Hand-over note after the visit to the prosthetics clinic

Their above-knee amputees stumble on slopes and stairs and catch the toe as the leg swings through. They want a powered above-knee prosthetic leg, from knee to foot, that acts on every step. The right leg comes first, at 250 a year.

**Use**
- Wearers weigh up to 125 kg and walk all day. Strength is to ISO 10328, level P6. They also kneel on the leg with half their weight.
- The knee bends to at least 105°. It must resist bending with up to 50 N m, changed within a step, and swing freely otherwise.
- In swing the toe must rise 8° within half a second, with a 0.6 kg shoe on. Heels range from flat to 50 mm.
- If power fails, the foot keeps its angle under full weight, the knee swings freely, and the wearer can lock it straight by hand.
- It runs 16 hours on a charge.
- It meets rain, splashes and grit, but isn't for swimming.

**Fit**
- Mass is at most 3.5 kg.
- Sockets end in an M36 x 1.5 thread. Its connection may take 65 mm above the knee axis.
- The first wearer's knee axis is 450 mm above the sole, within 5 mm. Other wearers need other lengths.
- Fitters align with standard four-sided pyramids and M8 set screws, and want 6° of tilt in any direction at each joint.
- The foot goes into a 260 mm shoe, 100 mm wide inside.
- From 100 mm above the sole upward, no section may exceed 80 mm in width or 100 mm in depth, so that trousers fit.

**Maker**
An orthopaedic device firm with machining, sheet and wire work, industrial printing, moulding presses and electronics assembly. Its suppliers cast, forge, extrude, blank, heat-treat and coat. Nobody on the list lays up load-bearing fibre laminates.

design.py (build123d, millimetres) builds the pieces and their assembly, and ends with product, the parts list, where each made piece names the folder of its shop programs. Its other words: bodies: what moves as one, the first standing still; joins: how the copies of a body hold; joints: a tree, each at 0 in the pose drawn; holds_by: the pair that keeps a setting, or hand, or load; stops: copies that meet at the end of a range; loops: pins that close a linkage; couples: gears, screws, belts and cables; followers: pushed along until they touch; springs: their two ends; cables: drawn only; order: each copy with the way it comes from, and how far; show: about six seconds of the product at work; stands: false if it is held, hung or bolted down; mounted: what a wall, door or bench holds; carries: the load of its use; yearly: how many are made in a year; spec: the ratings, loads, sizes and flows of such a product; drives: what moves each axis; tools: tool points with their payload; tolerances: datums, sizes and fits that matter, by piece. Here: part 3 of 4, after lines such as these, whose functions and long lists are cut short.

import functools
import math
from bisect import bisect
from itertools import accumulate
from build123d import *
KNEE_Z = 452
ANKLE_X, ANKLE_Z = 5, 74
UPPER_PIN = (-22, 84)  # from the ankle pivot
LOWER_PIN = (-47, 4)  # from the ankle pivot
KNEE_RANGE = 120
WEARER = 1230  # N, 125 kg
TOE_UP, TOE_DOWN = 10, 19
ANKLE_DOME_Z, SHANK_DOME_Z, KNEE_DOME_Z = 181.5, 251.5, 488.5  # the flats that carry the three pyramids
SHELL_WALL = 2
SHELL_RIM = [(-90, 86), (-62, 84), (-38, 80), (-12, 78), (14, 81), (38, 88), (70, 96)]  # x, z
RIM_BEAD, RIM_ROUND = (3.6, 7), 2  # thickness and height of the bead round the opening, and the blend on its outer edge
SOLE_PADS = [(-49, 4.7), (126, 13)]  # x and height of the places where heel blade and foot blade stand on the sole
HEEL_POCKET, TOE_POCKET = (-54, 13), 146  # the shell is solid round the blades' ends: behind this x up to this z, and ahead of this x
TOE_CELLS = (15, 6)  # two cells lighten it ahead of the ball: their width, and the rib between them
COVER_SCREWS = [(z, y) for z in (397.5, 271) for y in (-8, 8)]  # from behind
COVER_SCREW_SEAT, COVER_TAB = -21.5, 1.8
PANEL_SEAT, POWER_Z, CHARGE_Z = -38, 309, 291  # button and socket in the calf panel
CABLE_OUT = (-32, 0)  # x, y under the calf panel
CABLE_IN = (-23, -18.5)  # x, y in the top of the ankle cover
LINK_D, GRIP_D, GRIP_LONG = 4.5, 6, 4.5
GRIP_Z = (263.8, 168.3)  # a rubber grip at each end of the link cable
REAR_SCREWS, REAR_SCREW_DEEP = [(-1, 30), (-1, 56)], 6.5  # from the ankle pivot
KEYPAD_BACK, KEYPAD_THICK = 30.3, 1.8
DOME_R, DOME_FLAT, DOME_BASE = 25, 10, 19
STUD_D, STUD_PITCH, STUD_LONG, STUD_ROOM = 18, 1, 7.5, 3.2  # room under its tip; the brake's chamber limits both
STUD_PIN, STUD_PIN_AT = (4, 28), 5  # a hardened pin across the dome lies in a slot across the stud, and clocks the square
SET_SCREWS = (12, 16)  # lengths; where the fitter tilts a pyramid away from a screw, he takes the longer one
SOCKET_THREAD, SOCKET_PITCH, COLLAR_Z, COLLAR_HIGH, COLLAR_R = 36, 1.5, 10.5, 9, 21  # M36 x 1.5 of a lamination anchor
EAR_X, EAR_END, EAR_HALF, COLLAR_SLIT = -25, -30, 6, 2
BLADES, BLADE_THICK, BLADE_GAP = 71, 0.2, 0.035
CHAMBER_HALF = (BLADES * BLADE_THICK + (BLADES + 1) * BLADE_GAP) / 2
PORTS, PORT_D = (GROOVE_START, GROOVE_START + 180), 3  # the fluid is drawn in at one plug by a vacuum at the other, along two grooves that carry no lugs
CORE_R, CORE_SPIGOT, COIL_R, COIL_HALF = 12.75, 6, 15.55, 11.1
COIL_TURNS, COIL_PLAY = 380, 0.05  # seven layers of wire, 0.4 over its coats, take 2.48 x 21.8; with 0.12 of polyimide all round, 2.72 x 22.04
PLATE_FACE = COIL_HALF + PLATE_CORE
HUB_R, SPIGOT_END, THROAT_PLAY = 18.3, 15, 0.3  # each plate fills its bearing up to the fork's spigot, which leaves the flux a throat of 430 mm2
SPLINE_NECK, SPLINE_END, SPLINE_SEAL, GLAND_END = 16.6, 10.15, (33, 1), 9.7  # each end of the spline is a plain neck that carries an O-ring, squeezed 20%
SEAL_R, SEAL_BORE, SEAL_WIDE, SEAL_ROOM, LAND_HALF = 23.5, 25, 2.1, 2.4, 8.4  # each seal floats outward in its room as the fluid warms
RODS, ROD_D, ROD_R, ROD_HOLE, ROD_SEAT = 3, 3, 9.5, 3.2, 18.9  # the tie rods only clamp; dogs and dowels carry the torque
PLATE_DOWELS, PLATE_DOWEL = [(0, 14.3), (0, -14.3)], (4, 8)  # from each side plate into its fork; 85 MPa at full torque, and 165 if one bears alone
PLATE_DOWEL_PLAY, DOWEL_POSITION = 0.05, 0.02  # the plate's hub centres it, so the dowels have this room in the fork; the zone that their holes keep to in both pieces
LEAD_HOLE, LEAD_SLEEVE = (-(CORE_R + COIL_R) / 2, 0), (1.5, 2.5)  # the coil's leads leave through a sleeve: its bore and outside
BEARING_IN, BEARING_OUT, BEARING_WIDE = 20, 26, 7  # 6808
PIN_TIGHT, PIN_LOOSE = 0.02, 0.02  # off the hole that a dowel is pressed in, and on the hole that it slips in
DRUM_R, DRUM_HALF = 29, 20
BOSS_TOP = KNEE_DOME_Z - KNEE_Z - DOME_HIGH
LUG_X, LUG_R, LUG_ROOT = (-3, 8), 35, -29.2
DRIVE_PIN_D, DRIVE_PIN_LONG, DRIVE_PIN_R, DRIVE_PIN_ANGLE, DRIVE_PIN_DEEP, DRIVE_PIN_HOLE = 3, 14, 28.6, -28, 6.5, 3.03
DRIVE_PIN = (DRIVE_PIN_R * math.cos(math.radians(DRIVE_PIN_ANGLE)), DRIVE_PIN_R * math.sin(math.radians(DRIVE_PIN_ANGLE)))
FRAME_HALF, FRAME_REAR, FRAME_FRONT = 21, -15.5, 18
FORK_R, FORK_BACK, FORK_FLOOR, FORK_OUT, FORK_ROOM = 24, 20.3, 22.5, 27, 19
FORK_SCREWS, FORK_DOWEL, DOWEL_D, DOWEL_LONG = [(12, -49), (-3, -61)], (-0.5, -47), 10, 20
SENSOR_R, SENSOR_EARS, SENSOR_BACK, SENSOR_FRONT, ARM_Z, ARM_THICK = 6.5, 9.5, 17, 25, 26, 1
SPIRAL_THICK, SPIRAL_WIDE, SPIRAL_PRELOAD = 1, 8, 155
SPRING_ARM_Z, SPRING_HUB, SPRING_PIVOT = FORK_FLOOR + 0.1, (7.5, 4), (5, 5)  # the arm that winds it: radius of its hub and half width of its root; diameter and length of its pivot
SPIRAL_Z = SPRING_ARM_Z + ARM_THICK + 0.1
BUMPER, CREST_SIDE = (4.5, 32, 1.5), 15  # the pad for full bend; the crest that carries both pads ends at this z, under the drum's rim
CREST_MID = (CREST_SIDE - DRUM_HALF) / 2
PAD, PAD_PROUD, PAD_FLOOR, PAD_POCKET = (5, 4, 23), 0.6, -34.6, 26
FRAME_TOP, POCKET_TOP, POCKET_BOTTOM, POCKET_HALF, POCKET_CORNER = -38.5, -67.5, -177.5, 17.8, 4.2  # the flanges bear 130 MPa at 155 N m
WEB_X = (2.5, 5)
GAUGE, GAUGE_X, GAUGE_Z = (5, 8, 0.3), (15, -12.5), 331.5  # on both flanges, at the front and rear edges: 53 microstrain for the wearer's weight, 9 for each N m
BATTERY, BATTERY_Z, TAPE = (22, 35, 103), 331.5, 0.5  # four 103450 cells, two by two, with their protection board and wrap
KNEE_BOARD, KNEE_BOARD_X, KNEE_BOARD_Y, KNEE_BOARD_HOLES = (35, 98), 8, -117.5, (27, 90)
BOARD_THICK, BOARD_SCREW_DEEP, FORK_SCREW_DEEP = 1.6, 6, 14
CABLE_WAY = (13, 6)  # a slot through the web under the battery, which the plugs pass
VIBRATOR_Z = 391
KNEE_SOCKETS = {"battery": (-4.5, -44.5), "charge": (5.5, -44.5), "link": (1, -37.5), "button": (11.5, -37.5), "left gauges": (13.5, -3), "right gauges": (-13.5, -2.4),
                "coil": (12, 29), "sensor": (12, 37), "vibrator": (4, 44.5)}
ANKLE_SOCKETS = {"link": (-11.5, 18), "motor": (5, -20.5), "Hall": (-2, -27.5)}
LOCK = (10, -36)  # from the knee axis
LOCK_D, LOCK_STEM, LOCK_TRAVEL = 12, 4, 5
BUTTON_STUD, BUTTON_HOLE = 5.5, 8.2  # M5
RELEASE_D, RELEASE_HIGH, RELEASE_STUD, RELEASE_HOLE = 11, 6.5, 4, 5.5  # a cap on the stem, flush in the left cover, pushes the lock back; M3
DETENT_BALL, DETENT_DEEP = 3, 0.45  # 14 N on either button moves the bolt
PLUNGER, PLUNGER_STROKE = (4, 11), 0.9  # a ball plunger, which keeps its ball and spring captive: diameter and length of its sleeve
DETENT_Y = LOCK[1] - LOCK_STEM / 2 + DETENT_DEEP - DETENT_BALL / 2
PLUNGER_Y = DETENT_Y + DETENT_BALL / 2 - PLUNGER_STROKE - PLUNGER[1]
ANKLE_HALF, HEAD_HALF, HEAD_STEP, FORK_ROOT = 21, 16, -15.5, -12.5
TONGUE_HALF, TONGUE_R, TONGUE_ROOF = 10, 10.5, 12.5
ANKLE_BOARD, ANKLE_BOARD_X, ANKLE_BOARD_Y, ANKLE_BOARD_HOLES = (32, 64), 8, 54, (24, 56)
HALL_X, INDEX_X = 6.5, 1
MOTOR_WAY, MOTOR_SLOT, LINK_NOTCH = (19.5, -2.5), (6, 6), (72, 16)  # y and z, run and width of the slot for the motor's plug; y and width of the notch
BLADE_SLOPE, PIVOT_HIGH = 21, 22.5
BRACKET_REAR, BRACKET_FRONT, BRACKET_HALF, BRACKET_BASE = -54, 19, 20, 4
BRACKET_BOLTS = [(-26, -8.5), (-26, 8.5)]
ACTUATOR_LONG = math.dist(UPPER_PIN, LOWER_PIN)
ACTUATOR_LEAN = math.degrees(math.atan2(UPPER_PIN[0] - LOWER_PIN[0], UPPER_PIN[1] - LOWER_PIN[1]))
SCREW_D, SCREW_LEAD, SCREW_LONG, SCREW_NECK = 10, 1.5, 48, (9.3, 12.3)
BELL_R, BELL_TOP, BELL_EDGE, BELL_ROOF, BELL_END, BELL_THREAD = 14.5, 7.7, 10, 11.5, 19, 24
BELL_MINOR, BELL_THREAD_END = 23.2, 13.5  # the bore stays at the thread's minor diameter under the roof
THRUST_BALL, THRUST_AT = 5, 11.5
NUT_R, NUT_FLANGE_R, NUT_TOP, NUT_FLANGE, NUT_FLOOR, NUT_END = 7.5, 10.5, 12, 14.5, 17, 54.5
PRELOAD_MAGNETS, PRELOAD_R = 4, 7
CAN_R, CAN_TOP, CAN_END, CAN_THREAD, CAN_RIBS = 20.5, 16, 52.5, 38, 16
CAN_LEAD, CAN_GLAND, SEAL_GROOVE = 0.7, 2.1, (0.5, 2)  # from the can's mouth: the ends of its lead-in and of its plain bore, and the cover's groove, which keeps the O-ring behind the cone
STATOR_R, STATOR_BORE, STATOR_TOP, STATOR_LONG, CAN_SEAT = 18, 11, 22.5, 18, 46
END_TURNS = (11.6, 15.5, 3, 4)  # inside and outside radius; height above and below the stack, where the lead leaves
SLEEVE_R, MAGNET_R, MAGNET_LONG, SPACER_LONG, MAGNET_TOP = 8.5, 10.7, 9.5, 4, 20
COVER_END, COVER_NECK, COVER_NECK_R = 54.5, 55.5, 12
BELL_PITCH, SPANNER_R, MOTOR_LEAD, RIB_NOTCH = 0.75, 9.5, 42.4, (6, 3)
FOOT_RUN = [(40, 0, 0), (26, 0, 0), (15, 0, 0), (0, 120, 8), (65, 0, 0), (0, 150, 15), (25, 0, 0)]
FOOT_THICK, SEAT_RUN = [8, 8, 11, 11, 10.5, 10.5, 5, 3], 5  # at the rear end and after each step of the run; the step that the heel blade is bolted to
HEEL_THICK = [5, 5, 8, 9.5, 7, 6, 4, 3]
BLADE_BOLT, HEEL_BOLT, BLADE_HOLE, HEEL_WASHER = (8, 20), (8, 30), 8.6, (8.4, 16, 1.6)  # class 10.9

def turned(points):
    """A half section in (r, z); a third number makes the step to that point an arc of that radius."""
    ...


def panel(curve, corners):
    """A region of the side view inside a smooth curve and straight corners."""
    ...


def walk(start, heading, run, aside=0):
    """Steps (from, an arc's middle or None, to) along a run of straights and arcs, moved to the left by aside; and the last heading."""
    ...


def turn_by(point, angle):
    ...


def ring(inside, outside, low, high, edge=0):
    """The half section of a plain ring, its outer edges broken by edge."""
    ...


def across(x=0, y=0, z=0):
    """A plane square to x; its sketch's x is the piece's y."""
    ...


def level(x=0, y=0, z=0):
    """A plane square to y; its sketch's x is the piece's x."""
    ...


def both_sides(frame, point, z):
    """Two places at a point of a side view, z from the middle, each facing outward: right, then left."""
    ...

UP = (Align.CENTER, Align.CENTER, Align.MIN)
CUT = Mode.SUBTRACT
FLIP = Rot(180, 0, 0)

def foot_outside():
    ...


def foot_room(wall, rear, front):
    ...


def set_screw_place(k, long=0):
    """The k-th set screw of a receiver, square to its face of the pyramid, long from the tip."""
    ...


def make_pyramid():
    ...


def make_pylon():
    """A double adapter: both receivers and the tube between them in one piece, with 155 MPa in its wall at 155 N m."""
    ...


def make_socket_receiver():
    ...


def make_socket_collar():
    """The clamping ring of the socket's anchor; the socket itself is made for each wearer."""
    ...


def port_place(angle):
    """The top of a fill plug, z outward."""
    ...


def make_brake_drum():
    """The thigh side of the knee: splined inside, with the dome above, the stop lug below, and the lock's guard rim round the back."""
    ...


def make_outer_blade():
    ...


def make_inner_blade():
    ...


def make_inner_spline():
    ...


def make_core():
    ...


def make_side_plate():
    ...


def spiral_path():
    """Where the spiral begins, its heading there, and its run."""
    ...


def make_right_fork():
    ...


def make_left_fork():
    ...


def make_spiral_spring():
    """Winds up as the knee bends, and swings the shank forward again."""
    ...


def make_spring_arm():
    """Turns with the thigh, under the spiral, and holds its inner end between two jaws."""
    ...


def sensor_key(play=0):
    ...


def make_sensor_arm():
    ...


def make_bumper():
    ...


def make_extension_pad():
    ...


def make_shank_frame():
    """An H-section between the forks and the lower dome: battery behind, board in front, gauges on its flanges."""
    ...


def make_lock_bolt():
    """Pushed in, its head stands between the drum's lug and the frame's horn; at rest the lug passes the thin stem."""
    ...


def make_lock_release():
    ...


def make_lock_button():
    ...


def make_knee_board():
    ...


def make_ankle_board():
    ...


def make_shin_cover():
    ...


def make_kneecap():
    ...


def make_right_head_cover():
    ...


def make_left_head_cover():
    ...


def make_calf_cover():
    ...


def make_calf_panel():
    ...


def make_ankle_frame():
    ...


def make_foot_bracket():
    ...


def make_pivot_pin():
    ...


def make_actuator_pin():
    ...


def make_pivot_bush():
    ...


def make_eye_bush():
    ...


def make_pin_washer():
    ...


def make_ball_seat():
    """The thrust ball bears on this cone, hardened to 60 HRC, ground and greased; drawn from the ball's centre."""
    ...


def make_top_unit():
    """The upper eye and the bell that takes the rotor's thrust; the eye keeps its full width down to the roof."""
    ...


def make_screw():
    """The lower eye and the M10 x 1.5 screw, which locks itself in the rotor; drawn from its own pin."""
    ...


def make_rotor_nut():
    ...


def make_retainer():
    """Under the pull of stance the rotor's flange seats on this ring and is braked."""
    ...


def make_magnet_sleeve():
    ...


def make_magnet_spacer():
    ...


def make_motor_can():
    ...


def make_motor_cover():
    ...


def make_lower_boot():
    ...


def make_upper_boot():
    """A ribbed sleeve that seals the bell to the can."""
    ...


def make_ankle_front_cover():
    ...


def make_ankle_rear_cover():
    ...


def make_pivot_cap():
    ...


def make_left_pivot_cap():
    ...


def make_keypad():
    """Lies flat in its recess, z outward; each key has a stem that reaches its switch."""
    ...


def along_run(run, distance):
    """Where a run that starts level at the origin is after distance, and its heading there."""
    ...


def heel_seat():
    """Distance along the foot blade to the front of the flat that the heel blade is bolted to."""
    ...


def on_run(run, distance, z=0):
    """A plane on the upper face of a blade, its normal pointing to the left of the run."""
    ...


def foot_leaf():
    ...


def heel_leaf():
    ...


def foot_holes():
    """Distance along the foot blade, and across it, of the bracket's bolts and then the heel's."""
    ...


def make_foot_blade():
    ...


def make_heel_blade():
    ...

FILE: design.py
@functools.cache
def foot_last():
    """The room inside the foot shell: each blade's end lies in a pocket of its own shape, and on a pad that cradles it."""
    (heel, heel_high), (ball, ball_high) = SOLE_PADS
    with BuildPart() as bead:
        extrude(panel([(x, z - RIM_BEAD[1]) for x, z in SHELL_RIM], [(SHELL_RIM[-1][0], 150), (SHELL_RIM[0][0], 150)]), 60, both=True)
        add(foot_room(RIM_BEAD[0], -68, 70), mode=CUT)
    with BuildPart() as cells:
        with Locations((ball + 6, 0, 0)), GridLocations(0, sum(TOE_CELLS), 1, 2):
            Box(60, TOE_CELLS[0], 50, align=(Align.MIN, Align.CENTER, Align.MIN))
        add(foot_room(SHELL_WALL, -72, 167), mode=Mode.INTERSECT)
    with BuildPart() as last:
        add(foot_room(SHELL_WALL, -72, 167))
        add(bead.part, mode=CUT)
        for x, high in ((heel + 7, heel_high + 2), HEEL_POCKET):
            with Locations((x, 0, high)):
                Box(40, 100, 30, align=(Align.MAX, Align.CENTER, Align.MAX), mode=CUT)
        for x, high in ((ball - 6, ball_high + 3), (TOE_POCKET, 50)):
            with Locations((x, 0, high)):
                Box(60, 120, 60, align=(Align.MIN, Align.CENTER, Align.MAX), mode=CUT)
        add(cells.part)
        add(foot_leaf().moved(FOOT_BLADE))
        add(heel_leaf().moved(HEEL_BLADE))
    return last.part


def above_rim():
    return panel(SHELL_RIM, [(SHELL_RIM[-1][0], 150), (SHELL_RIM[0][0], 150)])


@functools.cache
def foot_form():
    """The foot up to its rim, solid."""
    with BuildPart() as form:
        add(foot_outside())
        extrude(above_rim(), 60, both=True, mode=CUT)
        fillet(form.edges().filter_by_position(Axis.Z, ANKLE_Z, 100).sort_by(SortBy.LENGTH)[-2:], RIM_ROUND)
    return form.part


def make_foot_shell():
    with BuildPart() as shell:
        add(foot_form())
        add(foot_last(), mode=CUT)
    return shell.part


# ================================================================ bought parts
def hex_socket(top, flats, deep):
    with BuildPart() as socket:
        with BuildSketch(Plane.XY.offset(top)):
            RegularPolygon(flats / 2, 6, major_radius=False)
        extrude(amount=-deep)
    return socket.part


def screw_body(d, long, head, flats, deep):
    """A screw from its head's half section."""
    with BuildPart() as screw:
        revolve(turned([(0, -long), (0.4 * d, -long), (d / 2, 0.1 * d - long), *head, (0, head[-1][1])]))
        add(hex_socket(head[-1][1], flats, deep), mode=CUT)
    return screw.part


def make_cap_screw(d, long):
    r, flats = {2: (1.9, 1.5), 2.5: (2.25, 2), 3: (2.75, 2.5), 4: (3.5, 3)}[d]
    return screw_body(d, long, [(d / 2, 0), (r, 0), (r, 0.9 * d), (r - 0.1 * d, d)], flats, 0.55 * d)


def make_button_screw(d, long):
    r, flats = {2.5: (2.35, 1.5), 3: (2.85, 2), 4: (3.8, 2.5), 5: (4.75, 3), 6: (5.25, 4), 8: (7, 5)}[d]
    return screw_body(d, long, [(d / 2, 0), (r, 0), (r, 0.08 * d), (0.4 * r, 0.55 * d, -1.1 * r)], flats, 0.35 * d)


def make_sunk_screw(d, long):
    return screw_body(d, long, [(d / 2, -0.62 * d), (1.12 * d, 0)], 2, 0.4 * d)


def make_set_screw(d, long):
    return screw_body(d, long, [(d / 2, 0)], d / 2, {3: 1.2, 8: 4.5}[d])


def make_ring(inside, outside, low, high, edge=0):
    with BuildPart() as part:
        revolve(ring(inside, outside, low, high, edge))
    return part.part


def make_nut(d, flats, high):
    with BuildPart() as nut:
        with BuildSketch():
            RegularPolygon(flats / 2, 6, major_radius=False)
            Circle(d / 2, mode=CUT)
        extrude(amount=high)
    return nut.part


def make_o_ring(bore, cord):
    with BuildPart() as seal:
        Torus((bore + cord) / 2, cord / 2)
    return seal.part


def make_ball(d):
    with BuildPart() as ball:
        Sphere(d / 2)
    return ball.part


def make_plunger_sleeve():
    """Its mouth is rolled in over the ball."""
    r, long, bore = PLUNGER[0] / 2, PLUNGER[1], DETENT_BALL / 2 + 0.03
    with BuildPart() as sleeve:
        revolve(turned([(0, 0), (r - 0.3, 0), (r, 0.3), (r, long - 0.3), (r - 0.3, long), (bore - 0.14, long), (bore, long - 0.4), (bore, 1), (0, 1)]))
    return sleeve.part


def make_brake_seal():
    """A PTFE cup round a steel spring, open toward the fluid."""
    inside, outside, lip, heel = SEAL_R - 0.02, SEAL_BORE + 0.02, 0.4, SEAL_WIDE - 0.6
    with BuildPart() as seal:
        revolve(turned([(inside, 0), (inside + lip, 0), (inside + lip, heel), (outside - lip, heel), (outside - lip, 0), (outside, 0), (outside, SEAL_WIDE), (inside, SEAL_WIDE)]))
    return seal.part


def make_stator():
    inside, outside, above, below = END_TURNS
    with BuildPart() as stator:
        revolve(ring(STATOR_BORE, STATOR_R, -STATOR_TOP - STATOR_LONG, -STATOR_TOP, 0.3))
        revolve(ring(inside, outside, -STATOR_TOP - STATOR_LONG - below, above - STATOR_TOP, 1))
    return stator.part


def make_sensor_case():
    """A servo-mount potentiometer, z outward from the knee's middle."""
    with BuildPart() as case:
        revolve(turned([(0, SENSOR_BACK), (SENSOR_R, SENSOR_BACK), (SENSOR_R, SENSOR_FRONT), (3.03, SENSOR_FRONT), (3.03, SENSOR_BACK + 4), (5, SENSOR_BACK + 4), (5, SENSOR_BACK + 2), (0, SENSOR_BACK + 2)]))
        with BuildSketch(Plane.XY.offset(FORK_FLOOR)):
            SlotCenterToCenter(2 * SENSOR_EARS, 5, rotation=90)
            Circle(4, mode=CUT)
            with Locations((0, SENSOR_EARS), (0, -SENSOR_EARS)):
                Circle(1.1, mode=CUT)
        extrude(amount=1)
    return case.part


def make_sensor_shaft():
    with BuildPart() as shaft:
        revolve(ring(0, 3, SENSOR_BACK + 2.05, ARM_Z))
        revolve(ring(0, 4.9, SENSOR_BACK + 2.05, SENSOR_BACK + 3.95))
        extrude(sensor_key().moved(Pos(0, 0, ARM_Z)), ARM_THICK - 0.1)
        with Locations((0, 0, ARM_Z + ARM_THICK)):
            Hole(1, 6.5)
    return shaft.part


def make_battery():
    with BuildPart() as pack:
        with BuildSketch():
            RectangleRounded(*BATTERY[:2], 4)
        extrude(amount=BATTERY[2] / 2, both=True)
    return pack.part


def make_pad(size):
    with BuildPart() as pad:
        Box(*size, align=UP)
    return pad.part


def make_charge_socket():
    with BuildPart() as socket:
        revolve(turned([(0, -13), (3.25, -13), (3.25, -8), (4, -8), (4, 0), (5, 0), (5, 2), (2.8, 2), (2.8, -7), (0, -7)]))
    return socket.part


def make_power_button():
    with BuildPart() as button:
        revolve(turned([(0, -11), (3, -11), (3, -8), (4, -8), (4, 0), (5, 0), (5, 1), (3.2, 1), (3.2, 1.6), (0, 1.6)]))
    return button.part


# ================================================================ places
KNEE = Location((0, 0, KNEE_Z), (90, 0, 0))
ANKLE = Location((ANKLE_X, 0, ANKLE_Z), (90, 0, 0))
KNEE_TOP, SHANK_END, ANKLE_TOP = Pos(0, 0, KNEE_DOME_Z), Pos(0, 0, SHANK_DOME_Z) * FLIP, Pos(0, 0, ANKLE_DOME_Z)
BRACKET = ANKLE * Rot(0, 0, -BLADE_SLOPE) * Pos(0, -PIVOT_HIGH, 0)
FOOT_BLADE = BRACKET * Pos(BRACKET_REAR, 0, 0)
HEEL_BLADE = FOOT_BLADE * Pos(along_run(FOOT_RUN, heel_seat())[0]) * Rot(0, 0, along_run(FOOT_RUN, heel_seat())[1] + 180) * Pos(0, FOOT_THICK[SEAT_RUN], 0)
ACTUATOR = Pos(ANKLE_X + UPPER_PIN[0], 0, ANKLE_Z + UPPER_PIN[1]) * Rot(0, ACTUATOR_LEAN, 0)
SCREW = ACTUATOR * Pos(0, 0, -ACTUATOR_LONG)
FORWARD, BACKWARD = Location(across()), Rot(0, -90, 0)
KNEE_BOARD_AT = Location(across(KNEE_BOARD_X, 0, KNEE_Z + KNEE_BOARD_Y))
ANKLE_BOARD_AT = Location(across(ANKLE_X + ANKLE_BOARD_X, 0, ANKLE_Z + ANKLE_BOARD_Y))
SPIRAL_AT = KNEE * Pos(0, 0, SPIRAL_Z + SPIRAL_WIDE / 2)
STUD_SEATS = [KNEE_TOP, SHANK_END, ANKLE_TOP]
ROD_PLACES = [turn_by((ROD_R, 0), 360 * k / RODS) for k in range(RODS)]


def board_screws(frame, holes):
    return [frame * place * Pos(0, 0, BOARD_THICK) for place in GridLocations(*holes, 2, 2).locations]


def blade_place(k):
    return KNEE * Pos(0, 0, CHAMBER_HALF - (k + 1) * (BLADE_THICK + BLADE_GAP))


if __name__ == "__main__":
    pyramid, set_screw, long_set_screw = make_pyramid(), *(make_set_screw(8, long) for long in SET_SCREWS)
    stud_pin = make_ring(0, STUD_PIN[0] / 2, -STUD_PIN[1] / 2, STUD_PIN[1] / 2, 0.4)
    inner_blade, outer_blade, side_plate, spline_seal = make_inner_blade(), make_outer_blade(), make_side_plate(), make_o_ring(*SPLINE_SEAL)
    bearing_inner, bearing_outer = make_ring(BEARING_IN, 22, 0, BEARING_WIDE, 0.2), make_ring(22.3, BEARING_OUT, 0, BEARING_WIDE, 0.3)
    brake_seal, fill_plug, tie_rod, plate_dowel = make_brake_seal(), make_set_screw(PORT_D, 3), make_cap_screw(ROD_D, 40), make_ring(0, PLATE_DOWEL[0] / 2, 0, PLATE_DOWEL[1], 0.4)
    drive_pin, dowel, fork_screw = make_ring(0, DRIVE_PIN_D / 2, 0, DRIVE_PIN_LONG, 0.3), make_ring(0, DOWEL_D / 2, 0, DOWEL_LONG, 0.6), make_button_screw(5, 16)
    small_screw, board_screw, cover_screw = make_cap_screw(2, 6), make_button_screw(2.5, 5), make_cap_screw(3, 45)
    insert, gauge, panel_nut = make_ring(1.5, 2, -5, 0), make_pad(GAUGE), make_nut(8, 13, 4)
    cable_grip = make_ring(LINK_D / 2, GRIP_D / 2, 0, GRIP_LONG, 0.2)
    actuator_pin, eye_bush, pin_washer, pin_screw = make_actuator_pin(), make_eye_bush(), make_pin_washer(), make_button_screw(3, 10)
    cap_screw, rear_screw, drive_magnet = make_button_screw(4, 12), make_sunk_screw(3, 6), make_ring(SLEEVE_R, MAGNET_R, 0, MAGNET_LONG)
    ball_seat, preload_magnet, blade_bolt, heel_bolt = make_ball_seat(), make_ring(0, 1.5, 0, 1), make_button_screw(*BLADE_BOLT), make_button_screw(*HEEL_BOLT)
    heel_washer, heel_nut = make_ring(HEEL_WASHER[0] / 2, HEEL_WASHER[1] / 2, 0, HEEL_WASHER[2]), make_nut(BLADE_BOLT[0], 13, 6.8)
    heel_bolts = [FOOT_BLADE * Location(on_run(FOOT_RUN, *at)) for at in foot_holes()[2:]]
    panel_parts = [Pos(PANEL_SEAT, 0, z) * BACKWARD for z in (POWER_Z, CHARGE_Z)]
    arm = KNEE * Rot(0, 0, DRIVE_PIN_ANGLE) * FLIP
    assembly = Compound(children=[
        KNEE_TOP * Pos(0, 0, COLLAR_Z) * make_socket_collar(),  # Socket collar-1
        KNEE_TOP * Location(level(EAR_X, -EAR_HALF, COLLAR_Z + COLLAR_HIGH / 2)) * FLIP * make_cap_screw(4, 12),  # Collar screw-1
        KNEE_TOP * make_socket_receiver(),  # Socket receiver-1
        KNEE_TOP * pyramid,  # Knee pyramid-1
        *[frame * pyramid for frame in (SHANK_END, ANKLE_TOP)],  # Pyramid
        *[frame * Location(level(0, 0, -STUD_PIN_AT)) * stud_pin for frame in STUD_SEATS],  # Pyramid pin
        *[KNEE_TOP * set_screw_place(k, SET_SCREWS[1]) * long_set_screw for k in (0, 1)],  # Long set screw
        *[KNEE_TOP * set_screw_place(k, SET_SCREWS[0]) * set_screw for k in (2, 3)],  # Set screw
        *[frame * set_screw_place(k, SET_SCREWS[0]) * set_screw for frame in (SHANK_END, ANKLE_TOP) for k in range(4)],  # Set screw
        KNEE * make_brake_drum(),  # Brake drum-1
        *[KNEE * port_place(angle) * fill_plug for angle in PORTS],  # Fill plug
        *[blade_place(k) * inner_blade for k in range(0, BLADES, 2)],  # Inner blade
        *[blade_place(k) * outer_blade for k in range(1, BLADES, 2)],  # Outer blade
        KNEE * make_core(),  # Core-1
        KNEE * make_ring(CORE_R + 0.03, COIL_R, COIL_PLAY - COIL_HALF, COIL_HALF - COIL_PLAY),  # Coil-1
        KNEE * Pos(*LEAD_HOLE, 0) * make_ring(LEAD_SLEEVE[0] / 2, LEAD_SLEEVE[1] / 2 - 0.02, -FORK_FLOOR, -COIL_HALF - 0.1),  # Lead sleeve-1
        KNEE * make_inner_spline(),  # Inner spline-1
        *[place * spline_seal for place in both_sides(KNEE, (0, 0), (CHAMBER_HALF + GLAND_END) / 2 + 0.1)],  # Spline seal
        *[place * side_plate for place in both_sides(KNEE, (0, 0), 0)],  # Side plate
        *[place * plate_dowel for at in PLATE_DOWELS for place in both_sides(KNEE, at, PLATE_FACE - PLATE_DOWEL[1] / 2)],  # Plate dowel
        *[place * brake_seal for place in both_sides(KNEE, (0, 0), LAND_HALF + 0.05)],  # Brake seal
        *[place * bearing_inner for place in both_sides(KNEE, (0, 0), DRUM_HALF - BEARING_WIDE)],  # Knee bearing inner
        *[place * bearing_outer for place in both_sides(KNEE, (0, 0), DRUM_HALF - BEARING_WIDE)],  # Knee bearing outer
        *[place * drive_pin for place in both_sides(KNEE, DRIVE_PIN, DRUM_HALF - DRIVE_PIN_DEEP)],  # Drive pin
        KNEE * make_right_fork(),  # Right fork-1
        KNEE * make_left_fork(),  # Left fork-1
        *[KNEE * Pos(*at, ROD_SEAT) * tie_rod for at in ROD_PLACES],  # Tie rod
        KNEE * Rot(0, 0, DRIVE_PIN_ANGLE) * Pos(0, 0, SPRING_ARM_Z) * make_spring_arm(),  # Spring arm-1
        SPIRAL_AT * make_spiral_spring(),  # Spiral spring-1
        KNEE * FLIP * make_sensor_case(),  # Angle sensor-1
        arm * make_sensor_shaft(),  # Sensor shaft-1
        arm * Pos(0, 0, ARM_Z) * make_sensor_arm(),  # Sensor arm-1
        arm * Pos(0, 0, ARM_Z + ARM_THICK) * make_ring(1.1, 2.5, 0, 0.3),  # Arm washer-1
        arm * Pos(0, 0, ARM_Z + ARM_THICK + 0.3) * small_screw,  # Sensor screw-1
        *[KNEE * FLIP * Pos(0, way * SENSOR_EARS, FORK_FLOOR + 1) * small_screw for way in (1, -1)],  # Sensor screw
        KNEE * make_shank_frame(),  # Shank frame-1
        *[place * dowel for place in both_sides(KNEE, FORK_DOWEL, FORK_OUT - DOWEL_LONG)],  # Fork dowel
        *[place * fork_screw for at in FORK_SCREWS for place in both_sides(KNEE, at, FORK_OUT)],  # Fork screw
        KNEE * Pos(LUG_X[0] - PAD[0] / 2, PAD_FLOOR + PAD[1] / 2, CREST_MID) * make_extension_pad(),  # Extension pad-1
        KNEE * Rot(0, 0, KNEE_RANGE) * Location(across(-DOME_BASE - BUMPER[2], BOSS_TOP - 0.3 - BUMPER[0] / 2, CREST_MID)) * make_bumper(),  # Bumper-1
        KNEE * Pos(*LOCK, 0) * make_lock_bolt(),  # Lock bolt-1
        KNEE * Pos(*LOCK, FORK_OUT + LOCK_TRAVEL) * make_lock_button(),  # Lock button-1
        KNEE * Pos(*LOCK, -FORK_OUT) * FLIP * make_lock_release(),  # Lock release-1
        KNEE * Pos(LOCK[0], DETENT_Y, 0) * make_ball(DETENT_BALL),  # Detent ball-1
        KNEE * Location(level(LOCK[0], PLUNGER_Y)) * make_plunger_sleeve(),  # Detent sleeve-1
        *[place * gauge for x in GAUGE_X for place in both_sides(KNEE, (x, GAUGE_Z - KNEE_Z), FRAME_HALF)],  # Strain gauge
        Pos(FRAME_FRONT, 0, VIBRATOR_Z) * FORWARD * make_ring(0, 4, 0, 3, 0.3),  # Vibrator-1
        KNEE_BOARD_AT * make_knee_board(),  # Knee board-1
        *[place * board_screw for place in board_screws(KNEE_BOARD_AT, KNEE_BOARD_HOLES)],  # Board screw
        Pos(WEB_X[0] - TAPE, 0, BATTERY_Z) * Rot(0, 90, 0) * make_pad((80, 19, TAPE)),  # Battery tape-1
        Pos(WEB_X[0] - TAPE - BATTERY[0] / 2, 0, BATTERY_Z) * make_battery(),  # Battery-1
        make_shin_cover(),  # Shin cover-1
        make_kneecap(),  # Kneecap-1
        make_right_head_cover(),  # Right head cover-1
        make_left_head_cover(),  # Left head cover-1
        make_calf_cover(),  # Calf cover-1
        make_calf_panel(),  # Calf panel-1
        *[Pos(FRAME_FRONT, y, z) * BACKWARD * insert for z, y in COVER_SCREWS],  # Cover insert

        *[Pos(COVER_SCREW_SEAT, y, z) * BACKWARD * cover_screw for z, y in COVER_SCREWS],  # Cover screw
        panel_parts[0] * make_power_button(),  # Power button-1
        panel_parts[1] * make_charge_socket(),  # Charge socket-1
        *[place * Pos(0, 0, -6) * panel_nut for place in panel_parts],  # Panel nut
        *[Pos(*at, z) * cable_grip for at, z in zip((CABLE_OUT, CABLE_IN), GRIP_Z)],  # Cable grip
        ANKLE_TOP * make_pylon(),  # Pylon-1
        ANKLE * make_ankle_frame(),  # Ankle frame-1
        ANKLE * make_pivot_pin(),  # Pivot pin-1
        ANKLE * make_pivot_bush(),  # Pivot bush-1
        *[ANKLE * Pos(*at, 0) * actuator_pin for at in (UPPER_PIN, LOWER_PIN)],  # Actuator pin
        *[ANKLE * Pos(*at, 0) * eye_bush for at in (UPPER_PIN, LOWER_PIN)],  # Eye bush
        *[place * pin_washer for place in both_sides(ANKLE, LOWER_PIN, HEAD_HALF)],  # Pin washer
        *[place * pin_screw for at, seat in ((UPPER_PIN, 3), (LOWER_PIN, 1.5)) for place in both_sides(ANKLE, at, HEAD_HALF + seat)],  # Pin screw
        ANKLE * Location(level(HALL_X, TONGUE_ROOF)) * make_ring(0, 1.95, 0, 5),  # Hall sensor-1
        ANKLE_BOARD_AT * make_ankle_board(),  # Ankle board-1
        *[place * board_screw for place in board_screws(ANKLE_BOARD_AT, ANKLE_BOARD_HOLES)],  # Board screw
        make_ankle_front_cover(),  # Ankle front cover-1
        make_ankle_rear_cover(),  # Ankle rear cover-1
        *[place * rear_screw for at in REAR_SCREWS for place in both_sides(ANKLE, at, ANKLE_HALF + 2.2)],  # Rear cover screw
        ANKLE * Pos(0, 0, ANKLE_HALF) * make_pivot_cap(),  # Right pivot cap-1
        ANKLE * Pos(0, 0, -ANKLE_HALF) * make_left_pivot_cap(),  # Left pivot cap-1
        *[place * cap_screw for place in both_sides(ANKLE, (0, 0), ANKLE_HALF + 3.3)],  # Pivot screw
        Pos(KEYPAD_BACK, 0, 0) * FORWARD * make_keypad(),  # Keypad-1
        ACTUATOR * make_top_unit(),  # Top unit-1
        ACTUATOR * Pos(0, 0, -THRUST_AT) * make_ball(THRUST_BALL),  # Thrust ball-1
        *[place * ball_seat for place in both_sides(ACTUATOR * Pos(0, 0, -THRUST_AT), (0, 0), 0)],  # Ball seat
        ACTUATOR * make_rotor_nut(),  # Rotor nut-1
        *[ACTUATOR * place * Pos(0, 0, -NUT_TOP - 1) * preload_magnet for place in PolarLocations(PRELOAD_R, PRELOAD_MAGNETS).locations],  # Preload magnet
        ACTUATOR * make_retainer(),  # Retainer-1
        ACTUATOR * make_magnet_sleeve(),  # Magnet sleeve-1
        *[ACTUATOR * Pos(0, 0, -MAGNET_TOP - MAGNET_LONG - k * (MAGNET_LONG + SPACER_LONG)) * drive_magnet for k in (0, 1)],  # Drive magnet
        ACTUATOR * Pos(0, 0, -MAGNET_TOP - MAGNET_LONG - SPACER_LONG) * make_magnet_spacer(),  # Magnet spacer-1
        ACTUATOR * make_stator(),  # Stator-1
        ACTUATOR * make_motor_can(),  # Motor can-1
        ACTUATOR * Location(across(STATOR_R, 0, -MOTOR_LEAD)) * make_ring(1, 1.9, 0, 3),  # Motor grommet-1
        ACTUATOR * make_motor_cover(),  # Motor cover-1
        ACTUATOR * Pos(0, 0, sum(SEAL_GROOVE) / 2 - CAN_END) * make_o_ring(CAN_THREAD - 1.4, 1),  # Motor seal-1
        ACTUATOR * Pos(0, 0, -CAN_END) * make_ring(NUT_R, 8.95, 0, 5),  # Rotor bearing inner-1
        ACTUATOR * Pos(0, 0, -CAN_END) * make_ring(9.15, 12, 0, 5, 0.3),  # Rotor bearing outer-1
        ACTUATOR * make_upper_boot(),  # Upper boot-1
        ACTUATOR * make_lower_boot(),  # Lower boot-1
        SCREW * make_screw(),  # Screw-1
        BRACKET * make_foot_bracket(),  # Foot bracket-1
        BRACKET * Location(level(INDEX_X, PIVOT_HIGH + TONGUE_R - 2)) * make_ring(0, 1.5, 0, 2),  # Index magnet-1
        FOOT_BLADE * make_foot_blade(),  # Foot blade-1
        HEEL_BLADE * make_heel_blade(),  # Heel blade-1
        *[BRACKET * Location(level(u, -FOOT_THICK[0], z)) * FLIP * blade_bolt for u, z in BRACKET_BOLTS],  # Bracket bolt
        *[place * Pos(0, 0, -FOOT_THICK[SEAT_RUN] - HEEL_THICK[0]) * FLIP * heel_bolt for place in heel_bolts],  # Heel bolt
        *[place * heel_washer for place in heel_bolts],  # Heel washer
        *[place * Pos(0, 0, HEEL_WASHER[2]) * heel_nut for place in heel_bolts],  # Heel nut
        make_foot_shell(),  # Foot shell-1
    ])


# ================================================================ product
def copies(name, *numbers):
    return [f"{name}-{k}" for k in numbers or (1,)]


def spot(frame, *point):
    return [round(v, 3) for v in (frame * Pos(*point)).position]


def way(frame, *direction):
    return [round(b - a, 3) for a, b in zip(spot(frame, 0, 0, 0), spot(frame, *direction))]


def put(names, direction=None, travel=None, **more):
    step = {"put": [names] if isinstance(names, str) else names, **more}
    return {**step, "from": list(direction), "travel": travel} if direction else step


def made(name, material, finish, *threads, **more):
    return name, {"folder": name.lower().replace(" ", "_"), "material": material, "finish": finish, **({"threads": list(threads)} if threads else {}), **more}


def bought(name, what, **more):
    return name, {"bought": what, **more}


def thread(male, d, pitch, start, end):
    return {"male": male, "d": d, "pitch": pitch, "from": list(start), "to": list(end)}


def dowel_drawing(side, into, d):
    """The drawing's note for a side plate's dowel holes, from the face and the hub where plate and fork meet; into is the way from that face into the metal."""
    face = side * PLATE_FACE
    holes = [[*at, face + 2 * into] for at in PLATE_DOWELS]
    return {"general": "ISO 2768-mK", "datums": [[CORE_R + 2, 0, face], [HUB_R, 0, side * (PLATE_FACE + SPIGOT_END) / 2], holes[0]],
            "features": [{"at": at, "d": d, "size": "H7", "position": DOWEL_POSITION} for at in holes]}


def cable(d, finish, stations, first="shank"):
    """A cable through (place, direction) on the shank; first is the body that its start is fast to."""
    return {"d": d, "finish": finish, "through": [[first if k == 0 else "shank", *([round(v, 3) for v in w] for w in station)] for k, station in enumerate(stations)]}


def looped(*points):
    """A free loop through points."""
    p = [Vector(q) for q in points]
    legs = [(b - a).normalized() for a, b in zip(p, p[1:])]
    return list(zip(p, [Vector(0, 0, -1), *((a + b).normalized() for a, b in zip(legs, legs[1:])), Vector(0, 0, -1)]))


def lead(d, colour, *corners, first="shank"):
    """A lead along straight runs, bent round each corner at a little over three diameters."""
    p = [Vector(q) for q in corners]
    legs = [(b - a).normalized() for a, b in zip(p, p[1:])]
    stations = [(p[0], legs[0])]
    for corner, a, b in zip(p[1:], legs, legs[1:]):
        back = 3.1 * d * math.tan(math.radians(a.get_angle(b)) / 2)
        stations += [s for s in ((corner - a * back, a), (corner + b * back, b)) if (s[0] - stations[-1][0]).length > 0.4]
    return cable(d, f"{colour} plastic", stations + [(p[-1], legs[-1])], first)


def knee_plug(name, x, aside=0, up=0):
    """The last two corners of a lead: in front of its socket on the knee board, at x, and in it."""
    return [(at, KNEE_SOCKETS[name][0] + aside, KNEE_Z + KNEE_BOARD_Y + KNEE_SOCKETS[name][1] + up) for at in (x, KNEE_BOARD_X + BOARD_THICK + 4)]


def under_battery(name, x, aside=0):
    """A lead's way through the slot in the frame's web, up in front of the knee board at x, and into its socket."""
    return [(x, KNEE_SOCKETS[name][0] + aside, LOW_WAY), *knee_plug(name, x, aside)]


def gauge_leads(name, side):
    """From the two gauges on one flange, round its front edge, to their socket."""
    y, turn, (front, rear) = side * (FRAME_HALF + 0.7), FRAME_FRONT + 2.5, GAUGE_X
    low, high = GAUGE_Z - GAUGE[1] / 2, GAUGE_Z + GAUGE[1] / 2
    return [lead(1, "white", (front, y, low + 1), (turn, y, low + 1), *knee_plug(name, turn, up=-1.2)),
            lead(1, "white", (rear, y, high - 1), (rear + 5, y, high + 1), (turn, y, high + 1), *knee_plug(name, turn, up=1.2))]


def ankle_plug(name, x):
    return [(at, ANKLE_SOCKETS[name][0], ANKLE_Z + ANKLE_BOARD_Y + ANKLE_SOCKETS[name][1]) for at in (x, ANKLE_X + ANKLE_BOARD_X + BOARD_THICK + 4)]


LOW_WAY, LINK_Z, FORK_Y = KNEE_Z + POCKET_BOTTOM + CABLE_WAY[1] / 2, ANKLE_Z + LINK_NOTCH[0], FORK_OUT + 1
BATTERY_PINS = [(-2.5, "red"), (0, "black"), (2.5, "yellow")]  # plus, minus, thermistor
LEFT, RIGHT, AHEAD, BEHIND, ABOVE, BELOW = (0, 1, 0), (0, -1, 0), (1, 0, 0), (-1, 0, 0), (0, 0, 1), (0, 0, -1)
ALONG, AGAINST = way(ACTUATOR, 0, 0, 1), way(ACTUATOR, 0, 0, -1)
OFF_BLADE, UNDER_BLADE = way(BRACKET, 0, 1, 0), way(BRACKET, 0, -1, 0)
OFF_HEEL, UNDER_HEEL = way(HEEL_BLADE, 0, -1, 0), way(HEEL_BLADE, 0, 1, 0)
ALLOY, STAINLESS, HARDENING, NYLON, IRON = "aluminium 7075-T6", "stainless steel 303", "stainless steel 420", "PA12", "free-cutting steel 11SMnPb30"
GREY, SILVER, CHARCOAL, CARBON, BLACK = "#74777b paint", "#c3c6c8 paint", "#3e4246 paint", "#161616 paint", "#1c1d20 anodised aluminium"
MOTOR = "frameless hybrid stepper motor 36 x 22 x 25, stator and rotor rings, 1 A and 2.6 ohm a phase, 0.1 N m at 600 rpm on 12 V"
BALL_PLUNGER = "spring plunger with ball, smooth stainless sleeve {} x {}, ball {}, stroke {}, 8 to 14 N".format(*PLUNGER, DETENT_BALL, PLUNGER_STROKE)
HARD_DOWEL = "hardened dowel pin ISO 8734, {} x {}"
BLADE_COPIES = [f"{'Outer' if k % 2 else 'Inner'} blade-{k // 2 + 1}" for k in range(BLADES)]
stud_hole = lambda x, y, stud: thread(False, STUD_D, STUD_PITCH, (x, y, 0), (x, y - stud - math.copysign(1.5 * STUD_PITCH, stud), 0))
SPIRAL_ROOT, SPIRAL_TIP = Vector(spiral_path()[0]), walk(*spiral_path())[0][-1][2]

product = {
    "name": "Powered above-knee prosthetic leg",
    "yearly": 250,
    "pieces": dict([
        made("Socket collar", STAINLESS, "stainless steel", thread(False, SOCKET_THREAD, SOCKET_PITCH, (0, 0, 0), (0, 0, COLLAR_HIGH))),
        made("Socket receiver", HARDENING, "stainless steel", thread(True, SOCKET_THREAD, SOCKET_PITCH, (0, 0, COLLAR_Z + COLLAR_HIGH), (0, 0, COLLAR_Z))),
        *[made(name, HARDENING, "stainless steel", thread(True, STUD_D, STUD_PITCH, (0, 0, -STUD_LONG), (0, 0, 0)), folder="pyramid") for name in ("Knee pyramid", "Pyramid")],
        made("Pylon", HARDENING, "stainless steel"),
        made("Brake drum", ALLOY, "#6d7074 anodised aluminium", stud_hole(0, KNEE_DOME_Z - KNEE_Z, STUD_LONG)),
        made("Inner blade", "spring steel", "steel"),
        made("Outer blade", "spring steel", "steel"),
        made("Core", IRON, "steel"),
        made("Side plate", IRON, "nickel"),
        made("Inner spline", ALLOY, "aluminium"),
        made("Right fork", ALLOY, "aluminium"),
        made("Left fork", ALLOY, "aluminium"),
        made("Spiral spring", "stainless spring steel 301", "stainless steel"),
        made("Spring arm", "phosphor bronze", "bronze"),
        made("Sensor arm", "stainless steel 304", "stainless steel"),
        made("Shank frame", ALLOY, "aluminium", stud_hole(0, SHANK_DOME_Z - KNEE_Z, -STUD_LONG)),
        made("Bumper", "rubber NBR", "black rubber"),
        made("Extension pad", "TPU", "black rubber"),
        made("Lock bolt", HARDENING, "stainless steel", thread(False, 5, 0.8, (0, 0, FORK_OUT + LOCK_TRAVEL), (0, 0, FORK_OUT + LOCK_TRAVEL - BUTTON_STUD - 1.2)),
             thread(True, 3, 0.5, (0, 0, -FORK_OUT - RELEASE_STUD), (0, 0, -FORK_OUT - 1))),
        made("Lock release", "aluminium 6061-T6", GREY, thread(False, 3, 0.5, (0, 0, 0), (0, 0, RELEASE_HOLE - 0.8))),
        made("Lock button", "aluminium 6061-T6", BLACK, thread(True, 5, 0.8, (0, 0, -BUTTON_STUD), (0, 0, -1.5))),
        made("Knee board", "FR4", "green plastic"),
        made("Shin cover", NYLON, GREY),
        made("Kneecap", NYLON, "#686b70 paint"),
        made("Right head cover", NYLON, GREY),
        made("Left head cover", NYLON, GREY),
        made("Calf cover", NYLON, GREY),
        made("Calf panel", NYLON, "#686b70 paint"),
        made("Ankle frame", ALLOY, "aluminium", stud_hole(-ANKLE_X, ANKLE_DOME_Z - ANKLE_Z, STUD_LONG)),
        made("Pivot pin", HARDENING, "stainless steel"),
        made("Actuator pin", HARDENING, "stainless steel"),
        made("Pivot bush", "phosphor bronze", "bronze"),
        made("Eye bush", "phosphor bronze", "bronze"),
        made("Pin washer", STAINLESS, "blackened steel"),
        made("Ankle board", "FR4", "green plastic"),
        made("Ankle front cover", NYLON, SILVER),
        made("Ankle rear cover", NYLON, CHARCOAL),
        made("Right pivot cap", NYLON, CHARCOAL),
        made("Left pivot cap", NYLON, CHARCOAL),
        made("Keypad", "rubber EPDM", "#45484d plastic"),
        made("Top unit", HARDENING, "stainless steel", thread(False, BELL_THREAD, BELL_PITCH, (0, 0, -BELL_END), (0, 0, -BELL_THREAD_END))),
        made("Rotor nut", "phosphor bronze", "bronze", thread(False, SCREW_D, SCREW_LEAD, (0, 0, -NUT_END), (0, 0, -NUT_FLOOR - 2.5))),
        made("Retainer", STAINLESS, "stainless steel", thread(True, BELL_THREAD, BELL_PITCH, (0, 0, -NUT_FLANGE), (0, 0, -BELL_END))),
        made("Magnet sleeve", IRON, "steel"),
        made("Magnet spacer", "aluminium 6061-T6", "aluminium"),
        made("Motor can", "aluminium 6061-T6", BLACK, thread(False, CAN_THREAD, 1, (0, 0, CAN_GLAND - CAN_END), (0, 0, -CAN_SEAT))),
        made("Motor cover", "aluminium 6061-T6", BLACK, thread(True, CAN_THREAD, 1, (0, 0, -CAN_SEAT), (0, 0, SEAL_GROOVE[1] - CAN_END))),
        made("Upper boot", "rubber NBR", "black rubber"),
        made("Lower boot", "rubber NBR", "black rubber"),
        made("Screw", HARDENING, "stainless steel", thread(True, SCREW_D, SCREW_LEAD, (0, 0, SCREW_LONG), (0, 0, SCREW_NECK[1]))),
        made("Foot bracket", ALLOY, BLACK),
        made("Foot blade", ALLOY, CARBON),
        made("Heel blade", ALLOY, CARBON),
        made("Foot shell", "silicone", "#c99a7c plastic"),
        made("Ball seat", "bearing steel 100Cr6", "steel"),
        bought("Collar screw", "ISO4762 M4x12"),
        bought("Set screw", f"ISO4026 M8x{SET_SCREWS[0]}", finish="stainless steel"),
        bought("Long set screw", f"ISO4026 M8x{SET_SCREWS[1]}", finish="stainless steel"),
        bought("Pyramid pin", HARD_DOWEL.format(*STUD_PIN), finish="steel", material="steel", grams=2.7),
        # The blades are sorted by thickness and stacked dry; the shut chamber is then filled with 4 ml of magnetorheological fluid, which is no piece here
        bought("Fill plug", f"ISO4026 M{PORT_D}x3", finish="stainless steel"),
        bought("Coil", f"self-bonded coil, {COIL_TURNS} turns of 0.35 copper in 7 layers, wrapped in polyimide, 6 ohm, 1.5 A", finish="copper", material="copper", grams=31),
        bought("Spline seal", "ORING {}x{}".format(*SPLINE_SEAL), material="rubber FKM"),
        bought("Lead sleeve", "silicone grommet sleeve 1.5 x 2.5 x 11.3", finish="white rubber", material="silicone", grams=0.05),
        bought("Brake seal", f"spring-energised PTFE rotary seal {2 * SEAL_R:g} x {2 * SEAL_BORE} x {SEAL_WIDE}, light spring", finish="black plastic", material="PTFE", grams=1),
        bought("Plate dowel", "ISO2338 {}x{}".format(*PLATE_DOWEL)),
        bought("Knee bearing inner", "thin-section ball bearing 6808-2RS, 40 x 52 x 7", finish="steel", material="steel", grams=13),
        bought("Knee bearing outer", "thin-section ball bearing 6808-2RS, 40 x 52 x 7", finish="steel", material="steel", grams=20),
        bought("Drive pin", f"ISO2338 {DRIVE_PIN_D}x{DRIVE_PIN_LONG}"),
        bought("Tie rod", f"ISO4762 M{ROD_D}x40"),
        bought("Angle sensor", "servo potentiometer 10 kohm, 13 mm", finish="blue plastic", grams=4),
        bought("Sensor shaft", "servo potentiometer 10 kohm, 13 mm", finish="stainless steel", grams=2, threads=[thread(False, 2, 0.4, (0, 0, ARM_Z + 0.9), (0, 0, ARM_Z - 5.5))]),
        bought("Arm washer", "ISO7089 M2"),
        bought("Sensor screw", "ISO4762 M2x6"),
        bought("Fork dowel", HARD_DOWEL.format(DOWEL_D, DOWEL_LONG), finish="steel", material="steel", grams=12.2),
        bought("Fork screw", "ISO7380 M5x16"),
        bought("Detent ball", BALL_PLUNGER, finish="chrome", material="steel", grams=0.1),
        bought("Detent sleeve", BALL_PLUNGER, finish="stainless steel", material="steel", grams=0.6),
        bought("Strain gauge", "foil strain gauge, T-rosette half bridge, 1 kohm", finish="orange plastic", grams=0.1),
        bought("Vibrator", "coin vibration motor 8 x 3, 3 V 70 mA", finish="stainless steel", grams=0.9),
        bought("Board screw", "ISO7380 M2.5x5"),
        bought("Battery tape", "double-sided foam tape 19 x 0.5", finish="grey foam", material="foam", grams=0.3),
        bought("Battery", "lithium-ion pack 14.8 V 1.8 Ah, four 103450 cells with protection, balancer and thermistor", finish="blue plastic", grams=160),
        bought("Cover insert", "INSERT M3x5"),
        bought("Cover screw", "ISO4762 M3x45"),
        bought("Power button", "sealed latching push button M8, 24 V 0.1 A", finish="black plastic", grams=4, threads=[thread(True, 8, 1, (0, 0, 0), (0, 0, -8))]),
        bought("Charge socket", "JACK 5.5x2.1"),
        bought("Panel nut", "ISO4035 M8x1"),
        bought("Cable grip", "strain relief grommet for 4.5 mm cable, 6 x 4.5", finish="black rubber", material="rubber EPDM", grams=0.1),
        bought("Pin screw", "ISO7380 M3x10", finish="blackened steel"),
        bought("Hall sensor", "linear Hall sensor 3.3 V, potted, 4 x 5", finish="black plastic", grams=0.3),
        bought("Rear cover screw", "ISO10642 M3x6"),
        bought("Pivot screw", "ISO7380 M4x12"),
        bought("Thrust ball", "BALL 5"),
        bought("Preload magnet", "MAGNET 3x1"),
        bought("Drive magnet", MOTOR, finish="nickel", grams=9),
        bought("Stator", MOTOR, finish="steel", grams=95),
        bought("Motor grommet", "sealing grommet for 2 mm cable in a 3.5 hole, 3.8 x 3", finish="black rubber", material="rubber NBR", grams=0.03),
        bought("Motor seal", "ORING 36.6x1", material="rubber NBR"),
        bought("Rotor bearing inner", "BEARING 6802"),
        bought("Rotor bearing outer", "BEARING 6802"),
        bought("Index magnet", "MAGNET 3x2"),
        bought("Bracket bolt", "ISO7380 M{}x{}".format(*BLADE_BOLT)),
        bought("Heel bolt", "ISO7380 M{}x{}".format(*HEEL_BOLT)),
        bought("Heel washer", f"ISO7089 M{BLADE_BOLT[0]}"),
        bought("Heel nut", f"ISO4032 M{BLADE_BOLT[0]}"),
    ]),
    "tolerances": {"Side plate": dowel_drawing(1, -1, PLATE_DOWEL[0] - PIN_TIGHT),
                   "Right fork": dowel_drawing(1, 1, PLATE_DOWEL[0] + PLATE_DOWEL_PLAY), "Left fork": dowel_drawing(-1, -1, PLATE_DOWEL[0] + PLATE_DOWEL_PLAY)},
    "bodies": {
        "thigh": ["Socket collar-1", "Collar screw-1", "Socket receiver-1", "Knee pyramid-1", *copies("Long set screw", 1, 2), *copies("Set screw", 1, 2), "Brake drum-1", *BLADE_COPIES[1::2],
                  "Pyramid pin-1", *copies("Fill plug", 1, 2),
                  *copies("Knee bearing outer", 1, 2), *copies("Drive pin", 1, 2), "Spring arm-1", "Sensor shaft-1", "Sensor arm-1", "Arm washer-1", "Sensor screw-1"],
        "shank": [*BLADE_COPIES[::2], "Core-1", "Coil-1", "Lead sleeve-1", "Inner spline-1", *copies("Spline seal", 1, 2), *copies("Side plate", 1, 2), *copies("Brake seal", 1, 2), *copies("Knee bearing inner", 1, 2),
                  "Right fork-1", "Left fork-1", *copies("Tie rod", 1, 2, 3), *copies("Plate dowel", 1, 2, 3, 4), "Spiral spring-1", "Angle sensor-1", *copies("Sensor screw", 2, 3),
                  "Shank frame-1", *copies("Fork dowel", 1, 2), *copies("Fork screw", 1, 2, 3, 4), "Extension pad-1", "Bumper-1", "Detent sleeve-1", *copies("Strain gauge", 1, 2, 3, 4),
                  "Vibrator-1", "Knee board-1", *copies("Board screw", *range(1, 9)), "Battery tape-1", "Battery-1", "Shin cover-1", "Kneecap-1", "Right head cover-1", "Left head cover-1",
                  "Calf cover-1", "Calf panel-1", *copies("Cover insert", 1, 2, 3, 4), *copies("Cover screw", 1, 2, 3, 4), "Power button-1", "Charge socket-1", *copies("Panel nut", 1, 2),
                  *copies("Cable grip", 1, 2),
                  *copies("Pyramid", 1, 2), *copies("Set screw", *range(3, 11)), *copies("Pyramid pin", 2, 3), "Pylon-1",
                  "Ankle frame-1", "Pivot pin-1", "Actuator pin-1", *copies("Pin screw", 1, 2), "Hall sensor-1", "Ankle board-1", "Ankle front cover-1", "Ankle rear cover-1",
                  *copies("Rear cover screw", 1, 2, 3, 4), "Right pivot cap-1", "Left pivot cap-1", *copies("Pivot screw", 1, 2), "Keypad-1"],
        "lock": ["Lock bolt-1", "Lock button-1", "Lock release-1"],
        "detent": ["Detent ball-1"],
        "actuator": ["Top unit-1", "Eye bush-1", "Ball seat-1", "Thrust ball-1", "Retainer-1", "Stator-1", "Motor can-1", "Motor grommet-1", "Motor cover-1", "Motor seal-1", "Rotor bearing outer-1", "Upper boot-1"],
        "rotor": ["Rotor nut-1", "Ball seat-2", *copies("Preload magnet", 1, 2, 3, 4), "Magnet sleeve-1", *copies("Drive magnet", 1, 2), "Magnet spacer-1", "Rotor bearing inner-1"],
        "screw": ["Screw-1", "Eye bush-2", "Lower boot-1"],
        "foot": ["Foot bracket-1", "Pivot bush-1", "Actuator pin-2", *copies("Pin washer", 1, 2), *copies("Pin screw", 3, 4), "Index magnet-1", "Foot blade-1", "Heel blade-1",
                 *copies("Bracket bolt", 1, 2), *copies("Heel washer", 1, 2), *copies("Heel bolt", 1, 2), *copies("Heel nut", 1, 2), "Foot shell-1"],
    },
    "joins": [
        *[[f"Knee bearing outer-{k}", "Brake drum-1", "press"] for k in (1, 2)],
        ["Knee bearing inner-1", "Right fork-1", "glue"], ["Knee bearing inner-2", "Left fork-1", "glue"],
        # Thread-locking compound; every screw and nut goes in with it too
        ["Knee pyramid-1", "Brake drum-1", "glue"], ["Pyramid-1", "Shank frame-1", "glue"], ["Pyramid-2", "Ankle frame-1", "glue"],
        ["Lock button-1", "Lock bolt-1", "glue"], ["Lock release-1", "Lock bolt-1", "glue"], ["Retainer-1", "Top unit-1", "glue"],
        *[[f"Fill plug-{k}", "Brake drum-1", "glue"] for k in (1, 2)],
        ["Pyramid pin-1", "Brake drum-1", "press"], ["Pyramid pin-2", "Shank frame-1", "press"], ["Pyramid pin-3", "Ankle frame-1", "press"],
        *[[f"Plate dowel-{k}", f"Side plate-{2 - k % 2}", "press"] for k in (1, 2, 3, 4)],
        *[[f"Drive pin-{k}", "Brake drum-1", "glue"] for k in (1, 2)],
        *[[f"Fork dowel-{k}", "Shank frame-1", "press"] for k in (1, 2)],
        ["Coil-1", "Core-1", "glue"], ["Lead sleeve-1", "Left fork-1", "glue"],
        *[[name, "Shank frame-1", "glue"] for name in ("Extension pad-1", "Bumper-1", "Detent sleeve-1", *copies("Strain gauge", 1, 2, 3, 4))],
        ["Vibrator-1", "Shank frame-1", "glue"], ["Battery tape-1", "Shank frame-1", "glue"], ["Battery-1", "Battery tape-1", "glue"],
        ["Kneecap-1", "Shin cover-1", "glue"], ["Cable grip-1", "Calf panel-1", "glue"], ["Cable grip-2", "Ankle front cover-1", "glue"],
        *[[f"Cover insert-{k}", "Shin cover-1", "press"] for k in (1, 2, 3, 4)],
        ["Hall sensor-1", "Ankle frame-1", "glue"], ["Index magnet-1", "Foot bracket-1", "glue"], ["Keypad-1", "Ankle front cover-1", "glue"],
        ["Pivot bush-1", "Foot bracket-1", "press"], ["Eye bush-1", "Top unit-1", "press"], ["Eye bush-2", "Screw-1", "press"],
        ["Motor can-1", "Top unit-1", "press"], ["Stator-1", "Motor can-1", "glue"], ["Motor grommet-1", "Motor can-1", "press"],
        ["Rotor bearing outer-1", "Motor cover-1", "press"],
        ["Ball seat-1", "Top unit-1", "glue"], ["Ball seat-2", "Rotor nut-1", "glue"],  # retaining compound round the rim; each seat's back bears on metal
        *[[f"Preload magnet-{k}", "Rotor nut-1", "glue"] for k in (1, 2, 3, 4)],
        ["Magnet sleeve-1", "Rotor nut-1", "glue"], *[[name, "Magnet sleeve-1", "glue"] for name in ("Drive magnet-1", "Drive magnet-2", "Magnet spacer-1")],
        ["Upper boot-1", "Top unit-1", "glue"], ["Lower boot-1", "Screw-1", "glue"],  # the lower boot's wide cuff is bonded to the motor cover too
    ],
    "joints": [
        # The wearer swings the knee and the coil only brakes it: 1.5 A gives 52 kPa in 70 gaps, about 59 N m
        {"name": "knee", "type": "hinge", "on": "thigh", "moves": "shank", "at": spot(KNEE, 0, 0, 0), "axis": LEFT, "range": [0, KNEE_RANGE], "holds_by": "load"},
        # The bolt goes in only with the knee straight; at every other angle the drum's lug or its rim stands before the head
        {"name": "lock", "type": "slide", "on": "shank", "moves": "lock", "at": spot(KNEE, *LOCK, 0), "axis": LEFT, "range": [0, LOCK_TRAVEL], "holds_by": ["Detent ball-1", "Lock bolt-1"]},
        {"name": "detent", "type": "slide", "on": "shank", "moves": "detent", "at": spot(KNEE, LOCK[0], DETENT_Y, 0), "axis": ABOVE, "range": [-0.6, 0]},
        {"name": "ankle", "type": "hinge", "on": "shank", "moves": "foot", "at": spot(ANKLE, 0, 0, 0), "axis": RIGHT, "range": [-TOE_DOWN, TOE_UP],
         "holds_by": ["Rotor nut-1", "Screw-1"]},  # a lead angle of 3 degrees locks itself
        {"name": "swing", "type": "hinge", "on": "shank", "moves": "actuator", "at": spot(ACTUATOR, 0, 0, 0), "axis": LEFT},
        {"name": "rotor", "type": "hinge", "on": "actuator", "moves": "rotor", "at": spot(ACTUATOR, 0, 0, -30), "axis": ALONG},
        {"name": "stroke", "type": "slide", "on": "actuator", "moves": "screw", "at": spot(SCREW, 0, 0, 0), "axis": AGAINST},
    ],
    "loops": [{"between": ["screw", "foot"], "at": spot(SCREW, 0, 0, 0), "axis": LEFT}],
    "couples": [{"follows": "rotor", "drive": "stroke", "ratio": 360 / SCREW_LEAD, "between": ["Rotor nut-1", "Screw-1"]}],
    "followers": [{"joint": "detent", "between": ["Detent ball-1", "Lock bolt-1"], "toward": 1}],
    "stops": [
        {"joint": "knee", "at": 0, "between": ["Brake drum-1", "Extension pad-1"]}, {"joint": "knee", "at": KNEE_RANGE, "between": ["Brake drum-1", "Bumper-1"]},
        {"joint": "lock", "at": 0, "between": ["Lock release-1", "Left fork-1"]}, {"joint": "lock", "at": LOCK_TRAVEL, "between": ["Lock button-1", "Right fork-1"]},
    ],
    "springs": [
        {"copy": "Spiral spring-1", "from": ["thigh", spot(SPIRAL_AT, *SPIRAL_ROOT)], "to": ["shank", spot(SPIRAL_AT, *SPIRAL_TIP)]},
        {"copy": "Lower boot-1", "from": ["actuator", spot(ACTUATOR, 0, 0, -COVER_END)], "to": ["screw", spot(SCREW, 0, 0, SCREW_NECK[0])]},  # a bellows, which folds end to end
    ],
    # 0.1 N m through a lead of 1.5 on a lever of 46 mm, 21% of it left by the greased thread: 4 N m; 600 rpm gives 19 deg/s.
    "drives": [{"joint": "ankle", "by": ["Stator-1", "Drive magnet-1"], "rated": 3, "peak": 3.9, "speed": 19, "brake": True}],

    "tools": [{"on": "Foot shell-1", "at": [60, 0, 0], "payload_kg": 0.6}],  # the shoe that the ankle lifts in swing
    "carries": [{"on": ["Foot blade-1"], "newtons": WEARER, "way": ABOVE}],
    "stands": False,
    "mounted": ["Socket collar-1"],
